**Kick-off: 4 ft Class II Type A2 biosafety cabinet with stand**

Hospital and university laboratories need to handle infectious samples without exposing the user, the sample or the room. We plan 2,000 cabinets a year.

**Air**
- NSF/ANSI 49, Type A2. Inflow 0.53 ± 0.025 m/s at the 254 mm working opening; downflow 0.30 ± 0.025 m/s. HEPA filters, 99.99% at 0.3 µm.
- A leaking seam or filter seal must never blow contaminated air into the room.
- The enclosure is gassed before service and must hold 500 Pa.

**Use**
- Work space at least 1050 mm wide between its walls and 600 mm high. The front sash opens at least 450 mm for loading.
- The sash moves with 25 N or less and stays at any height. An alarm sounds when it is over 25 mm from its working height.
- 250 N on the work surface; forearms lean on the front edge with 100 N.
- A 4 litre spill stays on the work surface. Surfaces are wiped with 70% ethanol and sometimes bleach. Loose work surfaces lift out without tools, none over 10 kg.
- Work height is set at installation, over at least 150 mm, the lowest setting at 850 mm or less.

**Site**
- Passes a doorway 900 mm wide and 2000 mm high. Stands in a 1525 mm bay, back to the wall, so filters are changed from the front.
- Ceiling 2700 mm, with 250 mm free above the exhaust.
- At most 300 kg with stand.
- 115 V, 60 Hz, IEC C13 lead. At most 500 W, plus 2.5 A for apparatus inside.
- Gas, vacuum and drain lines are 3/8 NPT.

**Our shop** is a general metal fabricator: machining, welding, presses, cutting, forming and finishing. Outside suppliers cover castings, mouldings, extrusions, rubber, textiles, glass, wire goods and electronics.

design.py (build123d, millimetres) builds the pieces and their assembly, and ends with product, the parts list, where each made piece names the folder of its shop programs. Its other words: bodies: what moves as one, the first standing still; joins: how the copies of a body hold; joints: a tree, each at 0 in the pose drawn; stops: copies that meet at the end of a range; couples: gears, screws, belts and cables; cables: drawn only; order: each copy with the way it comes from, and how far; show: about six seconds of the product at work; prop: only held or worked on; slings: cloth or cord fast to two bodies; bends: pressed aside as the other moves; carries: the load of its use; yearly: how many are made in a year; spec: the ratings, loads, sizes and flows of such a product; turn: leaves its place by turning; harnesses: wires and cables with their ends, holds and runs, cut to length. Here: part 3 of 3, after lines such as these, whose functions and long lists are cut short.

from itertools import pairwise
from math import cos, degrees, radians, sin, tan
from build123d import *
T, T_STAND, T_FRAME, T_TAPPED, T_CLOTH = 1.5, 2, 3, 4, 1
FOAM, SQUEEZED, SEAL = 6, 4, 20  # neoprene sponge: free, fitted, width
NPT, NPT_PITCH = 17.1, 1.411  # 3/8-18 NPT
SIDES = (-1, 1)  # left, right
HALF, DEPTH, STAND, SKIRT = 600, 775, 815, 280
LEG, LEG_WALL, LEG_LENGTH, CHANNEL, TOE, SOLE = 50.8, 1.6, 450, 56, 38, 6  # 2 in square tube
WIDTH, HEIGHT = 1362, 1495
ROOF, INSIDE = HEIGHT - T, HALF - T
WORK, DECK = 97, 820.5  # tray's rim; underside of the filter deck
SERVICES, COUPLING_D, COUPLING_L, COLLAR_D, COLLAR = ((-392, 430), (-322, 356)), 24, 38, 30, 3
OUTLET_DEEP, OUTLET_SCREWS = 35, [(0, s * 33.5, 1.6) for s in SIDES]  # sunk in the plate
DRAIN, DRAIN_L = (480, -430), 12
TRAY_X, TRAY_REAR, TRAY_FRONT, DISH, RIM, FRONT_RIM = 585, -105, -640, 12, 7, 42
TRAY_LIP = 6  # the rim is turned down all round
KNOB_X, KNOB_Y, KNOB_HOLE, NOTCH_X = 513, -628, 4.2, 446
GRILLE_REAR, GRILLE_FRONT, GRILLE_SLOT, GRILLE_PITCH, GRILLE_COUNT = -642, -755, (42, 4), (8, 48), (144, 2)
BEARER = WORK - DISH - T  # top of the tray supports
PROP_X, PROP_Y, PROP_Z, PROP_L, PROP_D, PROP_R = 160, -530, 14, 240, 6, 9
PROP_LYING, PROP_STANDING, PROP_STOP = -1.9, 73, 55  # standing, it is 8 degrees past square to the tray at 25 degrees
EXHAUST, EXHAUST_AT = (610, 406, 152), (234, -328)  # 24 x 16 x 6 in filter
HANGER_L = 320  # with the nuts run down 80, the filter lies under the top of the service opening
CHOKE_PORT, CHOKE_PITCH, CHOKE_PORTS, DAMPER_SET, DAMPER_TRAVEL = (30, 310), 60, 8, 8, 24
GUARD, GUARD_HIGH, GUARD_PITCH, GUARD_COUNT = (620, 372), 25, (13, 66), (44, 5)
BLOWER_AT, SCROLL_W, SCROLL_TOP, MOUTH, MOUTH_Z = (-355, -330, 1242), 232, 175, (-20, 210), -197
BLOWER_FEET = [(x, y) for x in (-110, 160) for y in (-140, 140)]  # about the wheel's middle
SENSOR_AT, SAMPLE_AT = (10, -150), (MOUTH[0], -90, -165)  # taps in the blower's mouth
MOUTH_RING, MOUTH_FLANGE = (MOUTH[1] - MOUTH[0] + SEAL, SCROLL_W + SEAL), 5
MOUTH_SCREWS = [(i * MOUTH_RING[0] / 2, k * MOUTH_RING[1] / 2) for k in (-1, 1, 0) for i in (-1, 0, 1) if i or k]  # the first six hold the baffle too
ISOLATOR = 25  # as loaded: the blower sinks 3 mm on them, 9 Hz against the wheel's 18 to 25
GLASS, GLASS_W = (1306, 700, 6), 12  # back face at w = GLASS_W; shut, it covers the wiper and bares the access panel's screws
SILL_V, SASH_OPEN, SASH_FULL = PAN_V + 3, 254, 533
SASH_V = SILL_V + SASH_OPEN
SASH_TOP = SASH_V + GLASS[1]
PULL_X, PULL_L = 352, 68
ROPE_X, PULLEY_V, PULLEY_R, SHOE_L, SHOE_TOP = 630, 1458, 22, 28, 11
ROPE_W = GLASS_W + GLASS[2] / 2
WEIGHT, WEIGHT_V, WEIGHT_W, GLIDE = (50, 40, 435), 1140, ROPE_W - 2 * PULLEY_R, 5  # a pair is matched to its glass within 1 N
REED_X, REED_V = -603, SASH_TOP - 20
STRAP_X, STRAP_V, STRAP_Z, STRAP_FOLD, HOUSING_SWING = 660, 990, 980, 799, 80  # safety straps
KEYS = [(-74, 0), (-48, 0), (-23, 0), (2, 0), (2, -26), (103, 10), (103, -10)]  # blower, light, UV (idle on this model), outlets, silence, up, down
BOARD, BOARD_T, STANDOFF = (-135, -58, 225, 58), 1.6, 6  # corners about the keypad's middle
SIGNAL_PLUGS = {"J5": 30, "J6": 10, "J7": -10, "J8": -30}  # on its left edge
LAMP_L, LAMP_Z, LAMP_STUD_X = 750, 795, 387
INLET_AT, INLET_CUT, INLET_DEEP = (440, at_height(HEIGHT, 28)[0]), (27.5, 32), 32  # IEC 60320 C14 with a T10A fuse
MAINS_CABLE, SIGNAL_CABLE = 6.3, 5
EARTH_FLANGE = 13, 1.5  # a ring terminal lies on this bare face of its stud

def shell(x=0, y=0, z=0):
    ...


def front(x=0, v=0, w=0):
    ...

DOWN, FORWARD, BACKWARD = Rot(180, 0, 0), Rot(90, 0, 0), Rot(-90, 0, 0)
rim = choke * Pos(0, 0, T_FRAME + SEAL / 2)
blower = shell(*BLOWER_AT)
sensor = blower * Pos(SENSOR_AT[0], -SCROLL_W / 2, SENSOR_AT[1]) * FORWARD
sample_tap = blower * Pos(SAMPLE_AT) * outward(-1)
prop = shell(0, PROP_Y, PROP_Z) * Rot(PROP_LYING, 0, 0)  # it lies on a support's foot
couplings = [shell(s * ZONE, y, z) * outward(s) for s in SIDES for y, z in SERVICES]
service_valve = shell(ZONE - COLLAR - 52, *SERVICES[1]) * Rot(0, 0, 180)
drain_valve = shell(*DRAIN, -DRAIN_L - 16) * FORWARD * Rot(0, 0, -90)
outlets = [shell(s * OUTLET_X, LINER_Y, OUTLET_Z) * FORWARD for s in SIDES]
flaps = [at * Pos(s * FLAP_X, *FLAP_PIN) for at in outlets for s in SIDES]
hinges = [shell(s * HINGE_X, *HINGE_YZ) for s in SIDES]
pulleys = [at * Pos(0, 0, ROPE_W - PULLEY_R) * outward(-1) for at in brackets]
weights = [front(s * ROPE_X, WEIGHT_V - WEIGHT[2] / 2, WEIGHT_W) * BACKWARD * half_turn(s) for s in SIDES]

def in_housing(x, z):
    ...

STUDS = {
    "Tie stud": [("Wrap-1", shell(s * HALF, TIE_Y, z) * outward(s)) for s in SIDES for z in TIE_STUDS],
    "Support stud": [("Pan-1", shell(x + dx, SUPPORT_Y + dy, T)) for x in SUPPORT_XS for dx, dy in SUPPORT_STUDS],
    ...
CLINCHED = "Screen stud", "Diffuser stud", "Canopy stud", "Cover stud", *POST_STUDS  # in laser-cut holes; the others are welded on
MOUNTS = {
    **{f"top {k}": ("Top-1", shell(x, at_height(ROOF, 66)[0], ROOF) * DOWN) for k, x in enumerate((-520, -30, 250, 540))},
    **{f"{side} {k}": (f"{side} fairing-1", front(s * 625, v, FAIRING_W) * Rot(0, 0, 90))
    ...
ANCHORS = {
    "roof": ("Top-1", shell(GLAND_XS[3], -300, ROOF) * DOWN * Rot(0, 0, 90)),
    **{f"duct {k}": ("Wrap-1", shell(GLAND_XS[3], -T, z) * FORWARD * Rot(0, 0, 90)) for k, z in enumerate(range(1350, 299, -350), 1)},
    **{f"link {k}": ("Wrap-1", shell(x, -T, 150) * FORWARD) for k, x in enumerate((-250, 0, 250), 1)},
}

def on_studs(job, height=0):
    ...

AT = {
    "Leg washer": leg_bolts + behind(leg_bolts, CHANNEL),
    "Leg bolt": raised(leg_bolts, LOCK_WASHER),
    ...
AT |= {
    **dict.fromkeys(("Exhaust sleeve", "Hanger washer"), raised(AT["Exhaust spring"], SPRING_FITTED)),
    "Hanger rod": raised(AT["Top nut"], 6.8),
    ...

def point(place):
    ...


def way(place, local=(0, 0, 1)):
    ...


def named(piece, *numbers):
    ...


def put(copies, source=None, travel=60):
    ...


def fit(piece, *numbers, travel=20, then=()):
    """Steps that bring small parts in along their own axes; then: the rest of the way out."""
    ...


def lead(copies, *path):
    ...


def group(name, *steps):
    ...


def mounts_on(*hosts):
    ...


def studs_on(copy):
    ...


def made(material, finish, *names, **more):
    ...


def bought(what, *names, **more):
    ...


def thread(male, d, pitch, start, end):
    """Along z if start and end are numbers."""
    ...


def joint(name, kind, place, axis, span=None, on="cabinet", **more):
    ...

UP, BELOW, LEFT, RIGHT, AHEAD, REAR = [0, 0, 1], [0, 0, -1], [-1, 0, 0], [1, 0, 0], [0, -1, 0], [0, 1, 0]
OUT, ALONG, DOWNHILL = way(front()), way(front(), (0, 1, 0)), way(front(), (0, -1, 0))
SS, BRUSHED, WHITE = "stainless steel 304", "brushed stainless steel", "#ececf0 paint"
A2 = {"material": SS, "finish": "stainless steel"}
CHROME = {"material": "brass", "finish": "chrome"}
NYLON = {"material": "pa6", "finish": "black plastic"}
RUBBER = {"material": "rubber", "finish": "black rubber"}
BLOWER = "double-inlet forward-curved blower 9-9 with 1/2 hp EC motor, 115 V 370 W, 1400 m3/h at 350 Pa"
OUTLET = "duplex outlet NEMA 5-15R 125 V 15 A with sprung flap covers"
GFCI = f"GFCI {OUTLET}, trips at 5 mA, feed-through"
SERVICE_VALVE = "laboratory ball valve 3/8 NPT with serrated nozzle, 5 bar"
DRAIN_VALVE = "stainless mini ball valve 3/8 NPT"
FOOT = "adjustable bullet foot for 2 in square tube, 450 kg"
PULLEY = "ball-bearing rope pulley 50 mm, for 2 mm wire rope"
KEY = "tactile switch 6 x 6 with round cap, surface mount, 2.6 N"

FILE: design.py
TRAY_TILT, PROP_SWING = 30, PROP_STANDING - PROP_LYING
LIFTED = {"tray.slide": 10}
TILTED = LIFTED | {"tray.turn": TRAY_TILT}
DAMPER_RANGE, UNSCREWED = [DAMPER_SET - DAMPER_TRAVEL, DAMPER_SET], 4680
KEY_NUMBERS = range(1, len(KEYS) + 1)

PIECES = {
    **made(SS, BRUSHED, "Wrap", "Liner", "Pan", "Deck", "Left post", "Right post", "Post back", "Left post cap", "Right post cap", "Front frame", "Top",
           "Tray support", "Prop rod", "Work tray", "Tray knob", "Grille", "Diffuser", "Clamp frame", "Choke tray",
           "Damper", "Blower rail", "Access panel", "Pulley bracket", "Left fairing", "Right fairing", "Housing bracket", "Leg", "Tie plate",
           "Supply sleeve", "Exhaust sleeve", "Fairing sleeve", "Seat rail", "Rim side", "Rim end", "Drilled rim end", "Stop bracket",
           "Clamp beam", "Pivot bracket", "Filter guide", "Choke ring", "Mouth ring", "Baffle", "Exhaust guard", "Paper catch"),
    **made("steel DC01", WHITE, "Left stand side", "Right stand side", "Stand back", "Cover", "Cover end", "Housing", "Housing end"),
    **made("foam", "black foam", "Supply gasket", "Exhaust gasket", "Panel gasket"),  # closed-cell neoprene
    **made("fabric", "grey fabric", "Plenum hood", "Plenum front", "Plenum back"),
    **made("rubber EPDM", "black rubber", "Boot"),
    **made("PET", "black plastic", "Wiper", flexible=True),
    **made("PVC", "#b4b6bd plastic", "Armrest"),
    **made("PVC", "white plastic", "Track"),
    **made("acetal (POM)", "white plastic", "Glide"),
    **made("aluminium 6063-T6", "black anodised aluminium", "Pull", "Sash shoe"),
    **made("mild steel S235", "zinc steel", "Counterweight"),
    **made("PET", "#aeb4c0 plastic", "Keypad foil"),
    **made("FR4", "green", "Control board"),
    **made(SS, "stainless steel", "Supply spring", "Exhaust spring"),  # spring-drawn wire
    **bought("toughened safety glass 1306 x 700 x 6, EN 12150, ground edges, two holes", "Sash", material="glass", finish="clear", grams=13700),
    **bought("HEPA filter 1118 x 508 x 76, 99.99% at 0.3 um, 830 m3/h at 110 Pa", "Supply filter", material="aluminium", finish="white", grams=6000),
    **bought("HEPA filter 610 x 406 x 152, 99.99% at 0.3 um, 570 m3/h at 100 Pa", "Exhaust filter", material="aluminium", finish="white", grams=5000),
    **bought(BLOWER, "Blower", material="steel", finish="zinc steel", grams=10500,
             threads=[thread(False, 6, 1, (x, y, SCROLL_TOP), (x, y, SCROLL_TOP + 6)) for x, y in BLOWER_FEET]
             + [thread(False, 5, 0.8, *[(SENSOR_AT[0], y - SCROLL_W / 2, SENSOR_AT[1]) for y in (0, 6)])]
             + [thread(False, 5, 0.8, SAMPLE_AT, (SAMPLE_AT[0] + 6, *SAMPLE_AT[1:]))]
             + [thread(False, 4, 0.7, *[(sum(MOUTH) / 2 + x, y, MOUTH_Z + z) for z in (0, MOUTH_FLANGE)]) for x, y in MOUTH_SCREWS]),
    **bought(BLOWER, "Blower wheel", material="steel", finish="zinc steel", grams=1500),
    **bought("differential pressure transducer 0 to 500 Pa, 5 V 0.05 W, M5 port", "Pressure sensor", **NYLON, grams=25, threads=[thread(True, 5, 0.8, 0, -6)]),
    **bought("push-in tube connector M5 x 6", "Sample tap", **CHROME, grams=11, threads=[thread(True, 5, 0.8, 0, -4)]),
    **bought("self-closing bulkhead coupling M16 for 6 mm tube, with seal and screwed cap", "Sample port", **CHROME, threads=[thread(True, 16, 1.5, 0, -9)]),
    **bought(SERVICE_VALVE, "Service valve", **CHROME, grams=220, threads=[thread(True, NPT, NPT_PITCH, (-52, 0, 0), (-62, 0, 0))]),
    **bought(SERVICE_VALVE, "Service lever", **CHROME, grams=70),
    **bought(DRAIN_VALVE, "Drain valve", **A2, grams=110, threads=[thread(True, NPT, NPT_PITCH, (-16, 0, 0), (-26, 0, 0))]),
    **bought(DRAIN_VALVE, "Drain lever", **A2, grams=50),
    **bought("weld-in pipe coupling 3/8 NPT with collar", "Coupling", **A2, threads=[thread(False, NPT, NPT_PITCH, -COLLAR, COUPLING_L - COLLAR)]),
    **bought("weld-on half coupling 3/8 NPT", "Drain socket", "Damper socket", **A2, threads=[thread(False, NPT, NPT_PITCH, 0, DRAIN_L)]),
    **bought("hexagon pipe plug 3/8 NPT", "Pipe plug", "Damper plug", **A2, threads=[thread(True, NPT, NPT_PITCH, 0, -10)]),
    **bought(OUTLET, "Outlet", material="PC", finish="#b8b8b8 plastic", grams=220),
    **bought(OUTLET, "Outlet flap", material="PC", finish="#b8b8b8 plastic", grams=12),
    **bought(GFCI, "GFCI outlet", material="PC", finish="#b8b8b8 plastic", grams=240),
    **bought(GFCI, "GFCI flap", material="PC", finish="#b8b8b8 plastic", grams=12),
    **bought("IEC appliance inlet C14, 10 A, with fuse, potted back and flying leads, snap-in, 1.5 mm panel", "Mains inlet", **NYLON, grams=30),
    **bought("LED corner batten lamp 750 mm, face at 45 degrees, 115 V 30 W, 3800 lm, double insulated", "Lamp", material="PC", finish="white plastic", grams=250),
    **bought(KEY, "Key switch", **NYLON, grams=0.3),
    **bought(KEY, "Key", material="pa6", finish="dark grey plastic", grams=0.2),
    **bought("reed proximity sensor 28 x 14, closes at 2.5 mT, self-adhesive, with leads", "Sash sensor", **NYLON, grams=5),
    **bought("bar magnet 12 x 3 x 2, N35, magnetised along its length", "Magnet", material="neodymium", finish="nickel", grams=0.5),
    **bought(FOOT, "Foot insert", material="zinc", finish="stainless steel", grams=180, threads=[thread(False, 20, 2.5, -SOLE, 35)]),
    **bought(FOOT, "Foot", **A2, grams=200, threads=[thread(True, 20, 2.5, TOE, TOE + 45)]),
    **bought(PULLEY, "Pulley", **NYLON, grams=18),
    **bought(PULLEY, "Pulley hub", **A2, grams=14),
    **bought("swaged rope terminal M5 x 10", "Sash terminal", **A2, threads=[thread(True, 5, 0.8, 0, -10)]),
    **bought("spring pin 4 x 12, ISO 8752", "Shoe pin", **A2),
    **bought("swaged rope terminal M5 x 15", "Weight terminal", **A2, threads=[thread(True, 5, 0.8, 0, -15)]),
    **bought("stainless butt hinge 50 x 42, one leaf for welding", "Fixed leaf", "Moving leaf", **A2),
    **bought("webbing strap 16 x 416 with two metal eyelets", "Safety strap", material="fabric", finish="black fabric"),
    **bought("FOOT 12x6", "Sash stop"),
    **bought("rubber grommet for a 10 mm hole, 10 x 7, 1.5 mm panel", "Catch grommet", **RUBBER, flexible=True),
    **bought("low-frequency bubble mount 28 x 28, M6 stud and tapped hole, 45 N, 10 N/mm", "Isolator", **RUBBER, grams=22,
             threads=[thread(False, 6, 1, 0, 7), thread(True, 6, 1, ISOLATOR, ISOLATOR + 8)]),
    **bought("ball stud for a grommet catch, tapped M5", "Catch stud", **A2, threads=[thread(False, 5, 0.8, 0, 10)]),
    **bought("push-on axle cap 6 mm", "Axle cap", **A2),
    **bought("GLAND M16", "Signal gland", "Mains gland"),
    **bought("gland locknut M16 x 1.5", "Gland nut", **NYLON, threads=[thread(False, 16, 1.5, 0, 4)]),
    **bought("self-adhesive cable tie mount 20 x 20", "Tie mount", **NYLON),
    **bought("weld-on cable tie anchor 60 x 16, stainless", "Tie anchor", **A2),
    **bought("weld stud M5 x 8, flangeless, stainless", *STUDS, **A2, threads=[thread(True, 5, 0.8, 0, 8)]),
    **bought("earthing weld stud M5 x 10 with 13 mm contact flange, stainless", "Earth stud", **A2, threads=[thread(True, 5, 0.8, EARTH_FLANGE[1], 10)]),
    **bought("weld pin 5 x 16, unthreaded, stainless", "Panel pin", **A2),
    **bought("weld pin 5 x 35, unthreaded, stainless", "Prop stop", **A2),
    **bought("STUD M5x8", "Screen stud", "Diffuser stud", "Track stud", "Tab stud", **A2),
    **bought("STUD M5x10", "Bracket stud", "Canopy stud", "Cover stud", **A2),
    **bought("STUD M5x35", "Fairing stud", **A2),
    **bought("tapped weld stud 6 x 6, M3, ISO 13918 IT", "Standoff", **A2, threads=[thread(False, 3, 0.5, STANDOFF, 1.5)]),
    **bought("ISO4017 M8x65", "Leg bolt", **A2),
    **bought("ISO4017 M8x12", "Panel bolt", **A2),
    **bought(f"ROD M8x{HANGER_L}", "Hanger rod", **A2),
    **bought("ISO4017 M6x10", "Tie bolt", "Blower bolt", **A2),
    **bought("ISO4017 M6x130", "Clamp bolt", **A2),
    **bought("ISO7045 M5x16", "Glide screw", "Keeper screw", **A2),
    **bought("ISO7045 M5x6", "Cap screw", **A2),
    **bought("ISO7045 M4x10", "Ring screw", **A2),
    **bought("ISO7045 M3x6", "Outlet screw", **A2),
    **bought("ISO7045 M5x20", "Pulley screw", **A2),
    **bought("pan head screw with shoulder, DIN 923 M5 x 6, and sealing washer", "Panel screw", **A2, threads=[thread(True, 5, 0.8, -SQUEEZED - T, -12.5)]),
    **bought("ISO4017 M4x10", "Armrest screw", **A2),
    **bought("ISO7045 M5x60", "Damper screw", **A2),  # with a nylon locking patch
    **bought("ISO7040 M5", "Collar nut", "Strap nut", "Earth nut", **A2),
    **bought("ISO7045 M4x6", "Hinge screw", material=SS, finish="blackened steel"),
    **bought("ISO7045 M4x8", "Side screw", material=SS, finish="blackened steel"),
    **bought("ISO7045 M3x5", "Board screw"),
    **bought("ISO4032 M8", "Hanger nut", **A2),
    **bought("hexagon weld nut M8 with flange, ISO 21670", "Top nut", **A2, threads=[thread(False, 8, 1.25, 0, 10)]),
    **bought("ISO4032 M5", "Bracket nut", "Diffuser nut", "Lamp nut", "Fairing nut", "Canopy nut", "Pulley nut", "Screen nut", **A2),
    **bought("hexagon nut M5 with 11.8 mm plain flange", "Track nut", **A2, threads=[thread(False, 5, 0.8, 0, 5)]),
    **bought("DIN1587 M8", "Stand nut", "Hanger cap", **A2),
    **bought("DIN1587 M5", "Tie nut", "Tab nut", **A2),
    **bought("DIN466 M5", "Knurled nut", "Support nut", **A2),
    **bought("CLINCH M6", "Stand clinch nut"),
    **bought("CLINCH M4", "Hinge clinch nut"),
    **bought("CLINCH M6", "Deck clinch nut", **A2),  # these are of hardened stainless, made for 304 sheet
    **bought("CLINCH M5", "Damper clinch nut", "Post clinch nut", **A2),
    **bought("CLINCH M4", "Pan clinch nut", "Choke clinch nut", **A2),
    **bought("CLINCH M3", "Liner clinch nut", **A2),
    **bought("ISO7089 M8", "Hanger washer", **A2),
    **bought("serrated lock washer M8, DIN 6798", "Leg washer", **A2),
    **bought("ISO7089 M5", "Tab washer", **A2),
    **bought("large washer M6, ISO 7093", "Clamp washer", "Blower washer", **A2),
}

POSTS = "Left post-1", "Right post-1"
FLAPS = named("GFCI flap", 1, 2) + named("Outlet flap", 1, 2)
JOINS = [
    # Threads without a lock nut or washer take threadlocker, and those through the shell a sealant; neither is listed
    # TIG seams of the gas-tight shell
    *[[copy, "Wrap-1", "weld"] for copy in ("Deck-1", "Pan-1", "Top-1", *POSTS, *named("Coupling", 1, 2, 3, 4), "Damper socket-1")],
    *[[copy, "Liner-1", "weld"] for copy in ("Deck-1", *POSTS, *named("Coupling", 1, 2, 3, 4))],
    *[[copy, "Front frame-1", "weld"] for copy in ("Deck-1", "Top-1", *POSTS)],
    *[[copy, "Pan-1", "weld"] for copy in ("Drain socket-1", *POSTS)],
    *[[copy, "Top-1", "weld"] for copy in named("Blower rail", 1, 2) + named("Seat rail", 1, 2) + named("Top nut")],  # and round the rods
    *[[copy, "Choke tray-1", "weld"] for copy in ("Rim side-1", "Rim side-2", "Rim end-1", "Drilled rim end-1")],
    ["Clamp beam-1", "Clamp frame-1", "weld"],
    # once on each side
    *[pair for k, side in ((1, "Left"), (2, "Right")) for pair in (
        [f"{side} post-1", "Top-1", "weld"],
        [f"Pivot bracket-{k}", "Wrap-1", "weld"],
        [f"Filter guide-{k}", "Deck-1", "weld"],
        [f"Post back-{k}", f"{side} post-1", "weld"],
        [f"Post back-{k}", "Wrap-1", "weld"],
        [f"Housing bracket-{k}", f"{side} fairing-1", "weld"],
        [f"Fixed leaf-{k}", f"{side} fairing-1", "weld"],
        [f"Cover end-{k}", "Cover-1", "weld"],
        [f"Housing end-{k}", "Housing-1", "weld"],
        [f"Tray knob-{k}", "Work tray-1", "weld"],
        [f"Stop bracket-{k}", "Access panel-1", "weld"],
        [f"Sash stop-{k}", f"Stop bracket-{k}", "glue"],
        [f"Pull-{k}", "Sash-1", "glue"],
        [f"Sash shoe-{k}", "Sash-1", "glue"],
        [f"Shoe pin-{k}", f"Sash shoe-{k}", "press"],  # the pin is 4.4 before it is driven in
        [f"Sash sensor-{k}", "Track-1", "glue"],
        [f"Supply gasket-{k}", "Supply filter-1", "glue"],
        [f"Exhaust gasket-{k}", "Exhaust filter-1", "glue"],
        [f"Catch grommet-{k}", "Cover-1", "snap"],
        [f"Catch grommet-{k}", f"Catch stud-{k}", "snap"])],
    # studs: clinched, or welded by capacitor discharge
    *[[host, f"{job}-{k}", "press" if job in CLINCHED else "weld"] for job, studs in STUDS.items() for k, (host, _) in enumerate(studs, 1)],
    *[[copy, "Housing-1", "weld"] for copy in named("Standoff")],
    # clinched: the sheet flows into a groove of the nut
    *[[f"Stand clinch nut-{k}", "Left stand side-1" if k < 5 else "Right stand side-1", "press"] for k in range(1, 9)],
    *[[copy, host, "press"] for job, host in (("Deck", "Deck-1"), ("Pan", "Pan-1"), ("Hinge", "Housing-1"), ("Damper", "Damper-1"),
                                              ("Choke", "Choke tray-1"), ("Liner", "Liner-1")) for copy in named(f"{job} clinch nut")],
    *[[f"Post clinch nut-{k}", f"Post back-{(k + 1) // 2}", "press"] for k in (1, 2, 3, 4)],
    # inserts grip by crush ribs, boots by their stretch, the caps by sprung teeth
    *[[f"{a}-{k}", f"{b}-{k}", "press"] for a, b in (("Foot insert", "Leg"), ("Boot", "Coupling")) for k in (1, 2, 3, 4)],
    *[[copy, "Prop rod-1", "press"] for copy in named("Axle cap")],
    ["Plenum front-1", "Plenum hood-1", "sew"], ["Plenum back-1", "Plenum hood-1", "sew"],  # taped seams
    ["Panel gasket-1", "Access panel-1", "glue"], ["Wiper-1", "Front frame-1", "glue"],
    ["Keypad foil-1", "Housing-1", "glue"], ["Magnet-1", "Sash-1", "glue"],
    *[[f"Tie mount-{k}", host, "glue"] for k, (host, _) in enumerate(MOUNTS.values(), 1)],
    *[[f"Tie anchor-{k}", host, "weld"] for k, (host, _) in enumerate(ANCHORS.values(), 1)],
    *[[f"Key switch-{k}", "Control board-1", "solder"] for k in KEY_NUMBERS],
    ["Mains inlet-1", "Top-1", "snap"],
]

ORDER = [
    # stand
    put("Stand back-1"),
    group("left side", put("Left stand side-1"), *fit("Stand clinch nut", 1, 2, 3, 4)), put("@left side", LEFT),
    group("right side", put("Right stand side-1"), *fit("Stand clinch nut", 5, 6, 7, 8)), put("@right side", RIGHT),
    *[step for k in (1, 2, 3, 4) for step in (put(f"Leg-{k}", BELOW, 250), put([f"Foot insert-{k}", f"Foot-{k}"], BELOW))],
    *fit("Panel bolt"), *fit("Leg washer"), *fit("Leg bolt", travel=70), *[step for k in range(1, 17) for step in fit("Stand nut", k, travel=80)],

    # shell
    group("liner", put("Liner-1"), *fit("Liner clinch nut"), *fit("Screen stud", travel=-20)),
    group("deck", put("Deck-1"), *fit("Deck clinch nut"), *fit("Diffuser stud", travel=-20), put(named("Filter guide", 1, 2), UP), put("@liner", BELOW)),
    *[group(f"post {k}", put(post), put(studs_on(post), way(front() * DOWN), 100)) for k, post in enumerate(POSTS, 1)],
    *[group(f"post back {k}", put(f"Post back-{k}"), *fit("Post clinch nut", 2 * k - 1, 2 * k)) for k in (1, 2)],
    group("pan", put("Pan-1"), *fit("Pan clinch nut"), put("Drain socket-1", BELOW), *fit("Support stud")),
    group("top", put("Top-1"), *fit("Canopy stud", travel=-20), *fit("Cover stud", travel=-20), *fit("Tie anchor", 1),
          put(named("Blower rail", 1, 2), BELOW), put("Seat rail-1", BELOW), put("Seat rail-2", BELOW),
          *fit("Top nut"), *fit("Hanger rod", travel=HANGER_L + 10)),
    group("shell", put("Wrap-1"), *fit("Damper socket"), *fit("Tie anchor", *range(2, len(ANCHORS) + 1)),
          *[lead(f"Pivot bracket-{k}", (-s * 40, -40, 0)) for k, s in enumerate(SIDES, 1)],
          put("@deck", AHEAD, 800), put("@post 1", OUT, 100), put("@post 2", OUT, 100), put("@post back 1", REAR), put("@post back 2", REAR),
          put("@pan", DOWNHILL, 150), put("Front frame-1", OUT), put("@top", UP, HANGER_L),
          put(named("Coupling", 1, 2), RIGHT), put(named("Coupling", 3, 4), LEFT),
          *fit("Tie stud"), *fit("Panel pin"), *fit("Earth stud", 1)),  # by template
    put("@shell", UP, 100), put("Tie plate-1", LEFT), put("Tie plate-2", RIGHT),
    put(["Left post cap-1", "Right post cap-1"], DOWNHILL), *fit("Cap screw"), *fit("Tie bolt"), *fit("Tie nut"),
    put("Mains inlet-1", UP), *fit("Signal gland"), *fit("Mains gland"), *fit("Sample port", travel=30),
    *fit("Gland nut", travel=15, then=[(0, 0, -120), (0, -150, 0)]),
    *fit("Tie mount", *mounts_on("Top-1")),
    *fit("Damper plug"), put("Exhaust guard-1", UP), *fit("Canopy nut"), *fit("Boot", travel=30), *fit("Pipe plug"),
    put(["Service valve-1", "Service lever-1"], LEFT), put(["Drain valve-1", "Drain lever-1"], BELOW),
    # air system, through the service opening
    group("blower", put(["Blower-1", "Blower wheel-1"]), put("Pressure sensor-1", AHEAD), put("Sample tap-1", LEFT), put(named("Isolator"), BELOW, 20)),
    put("@blower", AHEAD, 600), *fit("Blower washer"), *fit("Blower bolt"),
    # the outlets' cables hang down the rear duct, long enough to be wired in front of the liner
    put(["GFCI outlet-1", *FLAPS[:2]], AHEAD), put(["Outlet-1", *FLAPS[2:]], AHEAD), *fit("Outlet screw"),
    group("exhaust", put("Exhaust filter-1"), put("Exhaust gasket-1", BELOW), put("Exhaust gasket-2", UP)),
    lead("@exhaust", (0, 0, -80), (0, -600, 0)),
    group("damper", put("Damper-1"), *fit("Damper clinch nut")),
    group("choke", put("Choke tray-1"), *fit("Choke clinch nut"), put(named("Rim side", 1, 2), UP), put(["Rim end-1", "Drilled rim end-1"], UP),
          put("@damper", UP), put("Collar nut-1", UP), *fit("Damper screw", travel=65)),
    lead("@choke", (0, 0, -160), (-20, 0, 0), (0, -600, 0)), *fit("Exhaust sleeve", travel=HANGER_L),
    *[step for part in ("Exhaust spring", "Hanger washer", "Hanger nut", "Hanger cap") for step in fit(part, travel=140, then=[(-20, 0, 0)])],
    group("clamp", put("Clamp frame-1"), put("Clamp beam-1", UP)),
    group("plenum", put("Plenum hood-1"), put("Plenum front-1", AHEAD), put("Plenum back-1", REAR), put("@clamp", UP, 450)),
    put("@plenum", AHEAD, 700),
    # rings and baffle go up from the work zone, through the empty filter seat
    put("Choke ring-1", BELOW, 600), put("Mouth ring-1", BELOW, 350), *fit("Ring screw", 19, 20, travel=600),
    put("Baffle-1", BELOW, 350), *fit("Ring screw", *range(1, 19), travel=600),
    group("supply", put("Supply filter-1"), put("Supply gasket-1", BELOW), put("Supply gasket-2", UP)),
    put("@supply", AHEAD, 650),  # the clamp frame's front is held up meanwhile
    *fit("Supply sleeve", travel=125), *fit("Supply spring", travel=30), *fit("Clamp washer"), *fit("Clamp bolt", travel=135),
    put("Diffuser-1", BELOW), *fit("Diffuser nut"),
    group("access", put("Access panel-1"), *fit("Stop bracket"), put(named("Sash stop"), DOWNHILL), put("Panel gasket-1", way(front() * DOWN))),
    put("@access", OUT), *fit("Panel screw"), put("Wiper-1", OUT),
    # sash: the glass slides up into its tracks
    *[step for k in (1, 2) for step in (
        group(f"weight {k}", put(f"Counterweight-{k}"), *fit("Glide", 2 * k - 1, 2 * k), *fit("Weight terminal", k), *fit("Glide screw", k)),
        put(f"@weight {k}", ALONG, 900),
        group(f"pulley {k}", put(f"Pulley bracket-{k}"), put([f"Pulley hub-{k}", f"Pulley-{k}"], way(pulleys[k - 1])),
              *fit("Pulley screw", k), *fit("Pulley nut", k, travel=35), *fit("Keeper screw", k, travel=35)))],
    put(named("Track", 1, 2), OUT), *fit("Track nut"), put(named("Sash sensor", 1, 2), OUT),
    group("sash", put("Sash-1"), put(named("Sash shoe", 1, 2), ALONG), *fit("Shoe pin"), *fit("Sash terminal"), put("Magnet-1", way(front() * DOWN))),
    put("@sash", DOWNHILL, 1060), put(named("Pull", 1, 2), OUT),
    put("@pulley 1", OUT), put("@pulley 2", OUT), *fit("Bracket nut"), *fit("Fairing sleeve", travel=40),
    *[step for k, side in ((1, "Left"), (2, "Right")) for step in (
        group(f"fairing {k}", put(f"{side} fairing-1"), put(f"Housing bracket-{k}", OUT), put([f"Fixed leaf-{k}", f"Moving leaf-{k}"], OUT),
              *fit("Strap stud", k), *(fit("Earth stud", 3) if side == "Right" else []), *fit("Tie mount", *mounts_on(f"{side} fairing-1"))),
        lead(f"@fairing {k}", [35 * c for c in OUT], (0, -100, 0)))],
    *fit("Tab washer"), *fit("Tab nut"), *fit("Fairing nut"), *fit("Catch stud"),
    # cover and controls
    group("cover", put("Cover-1"), put("Cover end-1", LEFT), put("Cover end-2", RIGHT),
          *fit("Earth stud", 4), *fit("Catch grommet"), *fit("Earth nut", 4)),
    *fit("Earth nut", 1), put("@cover", OUT, 120), *fit("Knurled nut"), *fit("Earth nut", 3),
    group("board", put("Control board-1"), *[put([f"Key switch-{k}", f"Key-{k}"], AHEAD) for k in KEY_NUMBERS]),
    group("housing", put("Housing-1"), put("Housing end-1", LEFT), put("Housing end-2", RIGHT), *fit("Standoff"), *fit("Lamp stud"),
          *fit("Earth stud", 2), *fit("Strap stud", 3, 4), *fit("Hinge clinch nut"), put("Keypad foil-1", AHEAD), put("@board", REAR), *fit("Board screw"),
          put("Lamp-1", REAR), *fit("Lamp nut"), *fit("Tie mount", *mounts_on("Housing-1")), *fit("Earth nut", 2),
          put(named("Safety strap", 1, 2), REAR), *fit("Strap nut", 3, 4, travel=10, then=[(0, 0, 40), (0, 90, 0)])),
    put("@housing", OUT, 80), *fit("Hinge screw", travel=10),
    # straps, plugs and ties go on with the housing folded down
    *[step for k, s in enumerate(SIDES, 1) for step in fit("Strap nut", k, travel=30, then=[(-s * 100, 0, 0)])],
    *fit("Side screw"),
    # work surface
    lead("Paper catch-1", (0, -150, 0), (0, 0, 200)), *fit("Screen nut"),
    *[group(f"support {k}", put(f"Tray support-{k + 1}"), *fit("Prop stop", k, travel=40)) for k in (1, 2)],
    group("prop", put("Prop rod-1"), put("@support 1", LEFT), put("@support 2", RIGHT), *fit("Axle cap")),
    put("@prop", UP, 120), lead(named("Tray support", 1, 4), (0, 0, 60), (0, -2, 0), (0, 0, 60)),
    *fit("Support nut", then=[(30, 0, 0), (0, 0, 100)]), put("Grille-1", UP),
    group("tray", put("Work tray-1"), put(named("Tray knob", 1, 2), UP)), put("@tray", UP), put("Armrest-1", ALONG),
    *fit("Armrest screw", travel=12, then=[(0, -10, -40)]),
]


def ties(bundle, *mounts, **more):
    """A bundle of that diameter, tied down on the mounts and anchors whose names begin so."""
    return {name: {"tie": f"{piece}-{k}", "at": point(at * Pos(0, 0, 5 + bundle / 2)), "along": way(at, (1, 0, 0)), **more}
            for piece, places in (("Tie mount", MOUNTS), ("Tie anchor", ANCHORS))
            for k, (name, (_, at)) in enumerate(places.items(), 1) if name.startswith(mounts)}


def up_fairing(side):
    return [step for k in range(6, 0, -1) for step in (116, f"{side} {k}")][1:]


def in_duct(*places):
    """Slack that lets an outlet be wired in front of the liner."""
    return [point(shell(x, -35, z)) for x, z in places]


def glands(piece):
    return {f"gland {k}": {"by": f"{piece}-{k}", "at": point(at * Pos(0, 0, 12)), "along": OUT} for k, at in enumerate(AT[piece], 1)}


def taped(x, v, bundle):
    return {"by": "tape", "on": "Track-1", "at": point(front(x, v, 3.2 + bundle / 2)), "along": ALONG, "after": "Sash sensor-1"}


def end(copy, by, place, out, **more):
    return {"on": copy, "by": by, "at": point(place), "out": out, **more}


def plugs(refs):
    return {ref: {"board": "Control board-1", "ref": ref, "keyed": "coding pegs and wire labels"} for ref in refs}


def mains_cable(start, finish, live, amps, pins=("3", "2", "1")):
    cores = zip((live, "N", "PE"), pins, "123", ("black", "white", "green-yellow"), (amps, amps, 0))
    return {"kind": "3x1 cable", "d": MAINS_CABLE, "from": start, "to": finish, "cores": list(cores)}


earths = on_studs("Earth stud", EARTH_FLANGE[1])
HARNESSES = [
    {"name": "Mains", "after": "@blower",
     "ends": {**plugs(("J1", "J2", "J3")),
              "inlet": end("Mains inlet-1", "lead", shell(*INLET_AT, HEIGHT - INLET_DEEP), BELOW, row=RIGHT, pitch=3.5),
              "shell earth": end("Earth stud-1", "ring M5", earths[0], RIGHT, row=OUT),
              "housing earth": end("Earth stud-2", "ring M5", earths[1], BELOW, row=REAR),
              "motor": end("Blower-1", "Mini-Fit 3", blower * Pos(35, -150, 25), AHEAD, row=RIGHT, fitted_in_place=True),
              "left outlet": end("GFCI outlet-1", "screw", outlets[0] * Pos(20, 0, -OUTLET_DEEP), REAR, row=RIGHT, pitch=8)},
     "holds": {**ties(15, "mains"), **ties(14, "Right", after="@fairing 2"), **ties(14, "top 1", "top 2", "top 3"),
               **glands("Mains gland"), **ties(6.5, "roof", "duct")},
     "runs": [["J1", 150, "mains 1"], ["J2", 140, "mains 1"], ["J3", 135, "mains 1"], ["housing earth", 130, "mains 1"],
              {"via": ["mains 1", 175, "mains 2", 230, *up_fairing("Right"), 150, "top 3", 300, "top 2", 290, "top 1"], "cover": "braid"},
              {"via": ["top 3", 130, "inlet"], "cover": "sleeve"}, ["top 3", 135, "shell earth"],
              ["top 1", 260, "gland 1", 280, "motor"],
              ["top 1", 125, "gland 2", 320, "roof", 365, "duct 1", 352, "duct 2", 352, "duct 3", 352, "duct 4"],
              ["duct 4", 420, *in_duct((-200, 220), (-330, 270)), "left outlet"]],
     "wires": [["L", "inlet.1", "J1.3", "AWG16 600 V black", 8], ["N", "inlet.2", "J1.2", "AWG16 600 V white", 8],
               *[["PE", a, b, "AWG16 600 V green-yellow"] for a, b in pairwise(("inlet.3", "shell earth.1", "housing earth.1", "J1.1"))]],
     "cables": [mains_cable("J2", "motor", "L_BLOWER", 4.5), mains_cable("J3", "left outlet", "L_FUSED", 3)]},
    {"name": "Lamp lead", "after": "Lamp-1",
     "ends": {**plugs(["J4"]), "light": end("Lamp-1", "lead", in_housing(310, LAMP_Z + 13) * Pos(0, 0, 8), UP)},
     "runs": [["J4", 110, "light"]],
     "cables": [{"kind": "2x0.75 cable", "d": 5.4, "from": "J4", "to": "light", "cores": [["L_LAMP", "2", "1", "black", 0.3], ["N", "1", "2", "white", 0.3]]}]},
    {"name": "Cover bond", "after": "Earth stud-4",
     "ends": {"shell": end("Earth stud-3", "ring M5", earths[2], ALONG, row=OUT, after="@cover"),
              "cover": end("Earth stud-4", "ring M5", earths[3], DOWNHILL, row=way(earths[3]))},
     "runs": [["shell", 180, "cover"]],
     "wires": [["PE", "shell.1", "cover.1", "AWG16 600 V green-yellow"]]},
    {"name": "Signals", "after": "@blower",
     "ends": {**plugs(SIGNAL_PLUGS),
              "speed": end("Blower-1", "Micro-Fit 4", blower * Pos(-35, -150, 25), AHEAD, row=RIGHT, fitted_in_place=True),
              "pressure": end("Pressure sensor-1", "Micro-Fit 3", sensor * Pos(0, 0, 20), AHEAD, row=RIGHT, fitted_in_place=True),
              "working": end("Sash sensor-1", "lead", front(REED_X, REED_V + 14, 5.5), ALONG, pitch=1.5),
              "shut": end("Sash sensor-2", "lead", front(REED_X, REED_V - SASH_OPEN + 14, 5.5), ALONG, pitch=1.5)},
     "holds": {**ties(12, "signal", "top 0"), **ties(12, "Left", after="@fairing 1"), **glands("Signal gland"),
               **{f"track {k}": taped(REED_X, v, 5) for k, v in enumerate((1390, 1260, 1130), 1)},
               **{f"track {k}": taped(REED_X - 11, v, 2.6) for k, v in enumerate((1075, 1000, 920), 4)}},
     "runs": [*[[ref, 135, "signal 1"] for ref in SIGNAL_PLUGS],
              {"via": ["signal 1", 110, "signal 2", 175, "signal 3", 225, *up_fairing("Left"), 170, "top 0"], "cover": "braid"},
              ["top 0", 120, "gland 1", 275, "speed"], ["top 0", 210, "gland 2", 465, "pressure"],
              ["Left 1", 150, point(front(-604, 1425, 34)), point(front(-584, 1444, 20)), point(front(-600, 1426, 9)), "track 1"],
              ["track 1", 130.5, "track 2", 130.5, "track 3", 75, "working"], ["track 3", 56.6, "track 4", 75.2, "track 5", 80.2, "track 6", 120, "shut"]],
     "cables": [{"kind": "3x0.25 screened cable", "d": SIGNAL_CABLE, "from": "J5", "to": "pressure",
                 "cores": [["PRESSURE", "1", "1", "white", 0.001], ["GND", "2", "2", "black", 0.01], ["+5V", "3", "3", "red", 0.01]]},
                {"kind": "4x0.25 screened cable", "d": SIGNAL_CABLE, "from": "J6", "to": "speed",
                 "cores": [["SPEED_SINK", "1", "1", "white", 0.01], ["GND", "2", "2", "black", 0.01], ["MOTOR_REF", "3", "3", "red", 0.01],
                           ["GND", "4", "4", "blue", 0.01]]},
                *[{"kind": "2x0.14 cable", "d": 2.6, "from": ref, "to": to, "cores": [[net, "1", "1", "white", 0.001], ["GND", "2", "2", "black", 0.001]]}
                  for ref, to, net in (("J7", "working", "SASH_WORK"), ("J8", "shut", "SASH_SHUT"))]]},
    {"name": "Outlet link", "after": "@blower",  # from the GFCI's load terminals
     "ends": {"left": end("GFCI outlet-1", "screw", outlets[0] * Pos(-20, 0, -OUTLET_DEEP), REAR, row=RIGHT, pitch=8),
              "right": end("Outlet-1", "screw", outlets[1] * Pos(20, 0, -OUTLET_DEEP), REAR, row=RIGHT, pitch=8)},
     "holds": ties(6.5, "link"),
     "runs": [["left", 330, *in_duct((-430, 125)), "link 1", 252, "link 2", 252, "link 3", 330, *in_duct((430, 125)), "right"]],
     "cables": [mains_cable("left", "right", "L_FUSED", 3, "123")]},
    {"name": "Sample tube", "after": "@blower",
     "ends": {"tap": end("Sample tap-1", "fitting", sample_tap * Pos(0, 0, 19), LEFT),
              "port": end("Sample port-1", "fitting", AT["Sample port"][0] * Pos(0, 0, -16), way(front() * DOWN))},
     "runs": [["tap", 535, "port"]],
     "cables": [{"kind": "PU hose 6x4", "d": 6, "from": "tap", "to": "port"}]},
]


def act(name, moved, curve, grip, place, by):
    return {"act": name, "joint": moved, "from": curve[0][0], "to": curve[-1][0], "grip": grip, "at": point(place), "hold": "Wrap-1",
            "by": by, "curve": curve, "source": "worked"}


SASH_DRAG = [["Wiper-1", "Sash-1"], ["Track-1", "Sash-1"], ["Track-2", "Sash-1"], ["Glide-1", "Post back-1"], ["Glide-3", "Post back-2"]]
pull = front(PULL_X, SASH_V + 42, GLASS_W + GLASS[2] + 12)
SPEC = {
    "size": [WIDTH, 812, STAND + HEIGHT + GUARD_HIGH], "grams": 267000, "volts": 115, "watts": 400,
    "mates": [["Coupling-4", "3/8 NPT"], ["Drain socket-1", "3/8 NPT"]],
    "wetted": ["Work tray-1", "Grille-1", "Liner-1", "Pan-1"], "meets": ["water", "ethanol"], "range_c": [15, 35],
    "flows": [
        {"of": "air", "bar": 0.005, "in": point(shell(0, -700, WORK + 20)), "out": point(shell(*EXHAUST_AT, ROOF)), "bore": 3},
        {"of": "air", "bar": 5, "in": point(couplings[3] * Pos(0, 0, 30)), "out": point(service_valve * Pos(78, 0)),
         "open": {"valve": 0}, "shut": {"valve": 90}, "bore": 4},
        {"of": "water", "bar": 0.01, "in": point(drain_valve * Pos(-24, 0)), "out": point(drain_valve * Pos(22, 0)),
         "open": {"drain": 90}, "shut": {"drain": 0}, "bore": 6}],
    "acts": [
        act("key press", "key 1", [[0, 0], [0.2, 3.5], [0.25, 2.8], [0.3, 5.5]], "Key-1", AT["Key"][0] * Pos(0, 0, STANDOFF + T), ["dome of the bought switch", "membrane"]),
        act("sash", "sash", [[0, 19], [10, 15], [SASH_FULL - SASH_OPEN, 15]], "Pull-2", pull, SASH_DRAG),
        act("lift outlet flap", "flap 3", [[0, 2], [90, 4]], FLAPS[2], flaps[2] * Pos(0, -59, 3), ["spring of the bought cover"]),
        act("turn service valve", "valve", [[0, 500], [10, 350], [90, 350]], "Service lever-1", service_valve * Pos(50, 0, 33), ["seats of the bought valve"]),
        act("tilt tray", "tray.turn", [[0, 39], [TRAY_TILT, 34]], "Tray knob-2", shell(KNOB_X, KNOB_Y, WORK + 12.5), []),
        act("raise prop rod", "prop", [[0, 1.2], [PROP_SWING, 0.4]], "Prop rod-1", prop * Pos(0, PROP_L), []),
        act("lift", "grille", [[0, 12], [60, 12]], "Grille-1", shell(NOTCH_X, GRILLE_REAR, BEARER), []),
        act("open drain", "drain", [[0, 700], [10, 500], [90, 500]], "Drain lever-1", drain_valve * Pos(0, -50, 33), ["seats of the bought valve"]),
        act("sash", "sash", [[0, 19], [-10, 15], [-SASH_OPEN, 15]], "Pull-2", pull, SASH_DRAG)],
}


def sash_at(travel):
    return {"sash": travel, "pulley 1": degrees(travel / PULLEY_R), "pulley 2": degrees(travel / PULLEY_R)}


product = {
    "name": "Class II Type A2 biosafety cabinet, 4 ft, on a stand",
    "yearly": 2000,
    "pieces": PIECES,
    "bodies": {
        "cabinet": ["Wrap-1"],
        "sash": ["Sash-1", "Magnet-1", *named("Pull", 1, 2), *named("Sash shoe", 1, 2), *named("Shoe pin"), *named("Sash terminal")],
        **{f"weight {k}": [f"Counterweight-{k}", f"Weight terminal-{k}", f"Glide screw-{k}", *named("Glide", 2 * k - 1, 2 * k)] for k in (1, 2)},
        **{f"pulley {k}": [f"Pulley-{k}"] for k in (1, 2)},
        **{f"flap {k}": [copy] for k, copy in enumerate(FLAPS, 1)},
        **{f"key {k}": [f"Key-{k}"] for k in KEY_NUMBERS},
        "fan": ["Blower wheel-1"],
        "valve": ["Service lever-1"],
        "drain": ["Drain lever-1"],
        "tray": ["Work tray-1", *named("Tray knob", 1, 2)],
        "grille": ["Grille-1"],
        "prop": ["Prop rod-1", *named("Axle cap")],
        "damper": ["Damper-1", "Damper clinch nut-1"],
        "damper screw": ["Damper screw-1", "Collar nut-1"],
        **{f"side screw {k}": [f"Side screw-{k}"] for k in (1, 2)},
        "housing": ["Housing-1", "Keypad foil-1", "Control board-1", "Lamp-1", "Earth stud-2", "Earth nut-2",
                    *named("Housing end", 1, 2), *named("Moving leaf", 1, 2), *named("Strap stud", 3, 4), *named("Strap nut", 3, 4),
                    *named("Key switch", *KEY_NUMBERS), *named("Tie mount", *mounts_on("Housing-1")),
                    *[copy for piece in ("Hinge screw", "Hinge clinch nut", "Standoff", "Board screw", "Lamp stud", "Lamp nut") for copy in named(piece)]],
    },
    "joins": JOINS,
    "joints": [
        # the weights carry the sash; the friction of tracks and glides holds it, as well as the wiper's
        joint("sash", "slide", front(0, SASH_V, ROPE_W), ALONG, [-SASH_OPEN, SASH_FULL - SASH_OPEN], holds_by=["Wiper-1", "Sash-1"]),
        *[joint(f"weight {k}", "slide", at, ALONG, [SASH_OPEN - SASH_FULL, SASH_OPEN]) for k, at in enumerate(weights, 1)],
        *[joint(f"pulley {k}", "hinge", at, LEFT) for k, at in enumerate(pulleys, 1)],
        *[joint(f"flap {k}", "hinge", at, LEFT, [0, 90], holds_by="hand") for k, at in enumerate(flaps, 1)],  # sprung shut
        *[joint(f"key {k}", "slide", at, REAR, [0, 0.3], on="housing") for k, at in enumerate(AT["Key"], 1)],
        joint("fan", "hinge", blower, REAR),
        joint("damper screw", "hinge", rim, LEFT, [travel * 360 / 0.8 for travel in DAMPER_RANGE]),
        joint("damper", "slide", rim, RIGHT, DAMPER_RANGE),
        *[joint(f"side screw {k}", "screw", at, way(at), [0, UNSCREWED], pitch=0.7, comes_out=True) for k, at in enumerate(AT["Side screw"], 1)],
        joint("housing", "hinge", hinges[1], RIGHT, [0, HOUSING_SWING], after={"side screw 1": UNSCREWED, "side screw 2": UNSCREWED}),
        joint("valve", "hinge", service_valve, UP, [0, 90], holds_by=["Service valve-1", "Service lever-1"]),
        joint("drain", "hinge", drain_valve, AHEAD, [0, 90], holds_by=["Drain valve-1", "Drain lever-1"]),
        # the tray lifts a little forward, past the outlets
        joint("tray", "turn-slide", shell(0, TRAY_REAR, WORK - TRAY_LIP), way(Rot(10, 0, 0)), {"slide": [0, 230], "turn": [0, 45]}, about=LEFT,
              loose=True, after=LIFTED),  # it tilts without being lifted, on its rear lip on the supports' steps
        joint("grille", "slide", shell(0, GRILLE_REAR, WORK), UP, [0, 60], after=TILTED, loose=True),
        joint("prop", "hinge", prop, RIGHT, [0, PROP_SWING], after=TILTED, holds_by="hand"),  # then by the tray
    ],
    "stops": [
        {"joint": "sash", "at": -SASH_OPEN, "between": ["Sash-1", "Armrest-1"]},
        {"joint": "sash", "at": SASH_FULL - SASH_OPEN, "between": ["Sash-1", "Sash stop-1"]},
        {"joint": "prop", "at": PROP_SWING, "between": ["Prop rod-1", "Prop stop-1"]},
    ],
    "couples": [*[{"follows": f"weight {k}", "drive": "sash", "ratio": -1, "cable": True} for k in (1, 2)],
                {"follows": "damper", "drive": "damper screw", "ratio": 0.8 / 360, "between": ["Damper clinch nut-1", "Damper screw-1"]}],
    "bends": [["Wiper-1", "Sash-1"]],
    "slings": [[f"Safety strap-{k}", "cabinet", "housing"] for k in (1, 2)],
    "cables": [{"d": 2, "finish": "stainless steel", "through": [  # each rope comes with both terminals swaged on
        ["sash", point(front(s * ROPE_X, SASH_TOP + SHOE_TOP + 16, ROPE_W)), ALONG],
        *[["cabinet", point(at * Pos(0, 0, PULLEY_R)), way(at, (0, 1, 0))]
          for at in (front(s * ROPE_X, PULLEY_V, ROPE_W - PULLEY_R) * Rot(-angle, 0, 0) for angle in range(0, 181, 45))],
        [f"weight {k}", point(front(s * ROPE_X, WEIGHT_V + GLIDE + 16, WEIGHT_W)), DOWNHILL]]} for k, s in enumerate(SIDES, 1)],
    "harnesses": HARNESSES,
    "order": ORDER,
    "spec": SPEC,
    "carries": [{"on": ["Work tray-1"], "newtons": 250}, {"on": ["Armrest-1"], "newtons": 100}],
    "show": [{"move": sash_at(-SASH_OPEN), "seconds": 1}, {"light": True, "seconds": 0.5},
             {"move": {**sash_at(SASH_FULL - SASH_OPEN), "fan": 720}, "seconds": 2},
             {"move": {"valve": 90, "flap 3": 90, "fan": 1260}, "seconds": 1.2},
             {"move": {**sash_at(0), "flap 3": 0, "fan": 1800}, "seconds": 1.3}],
}
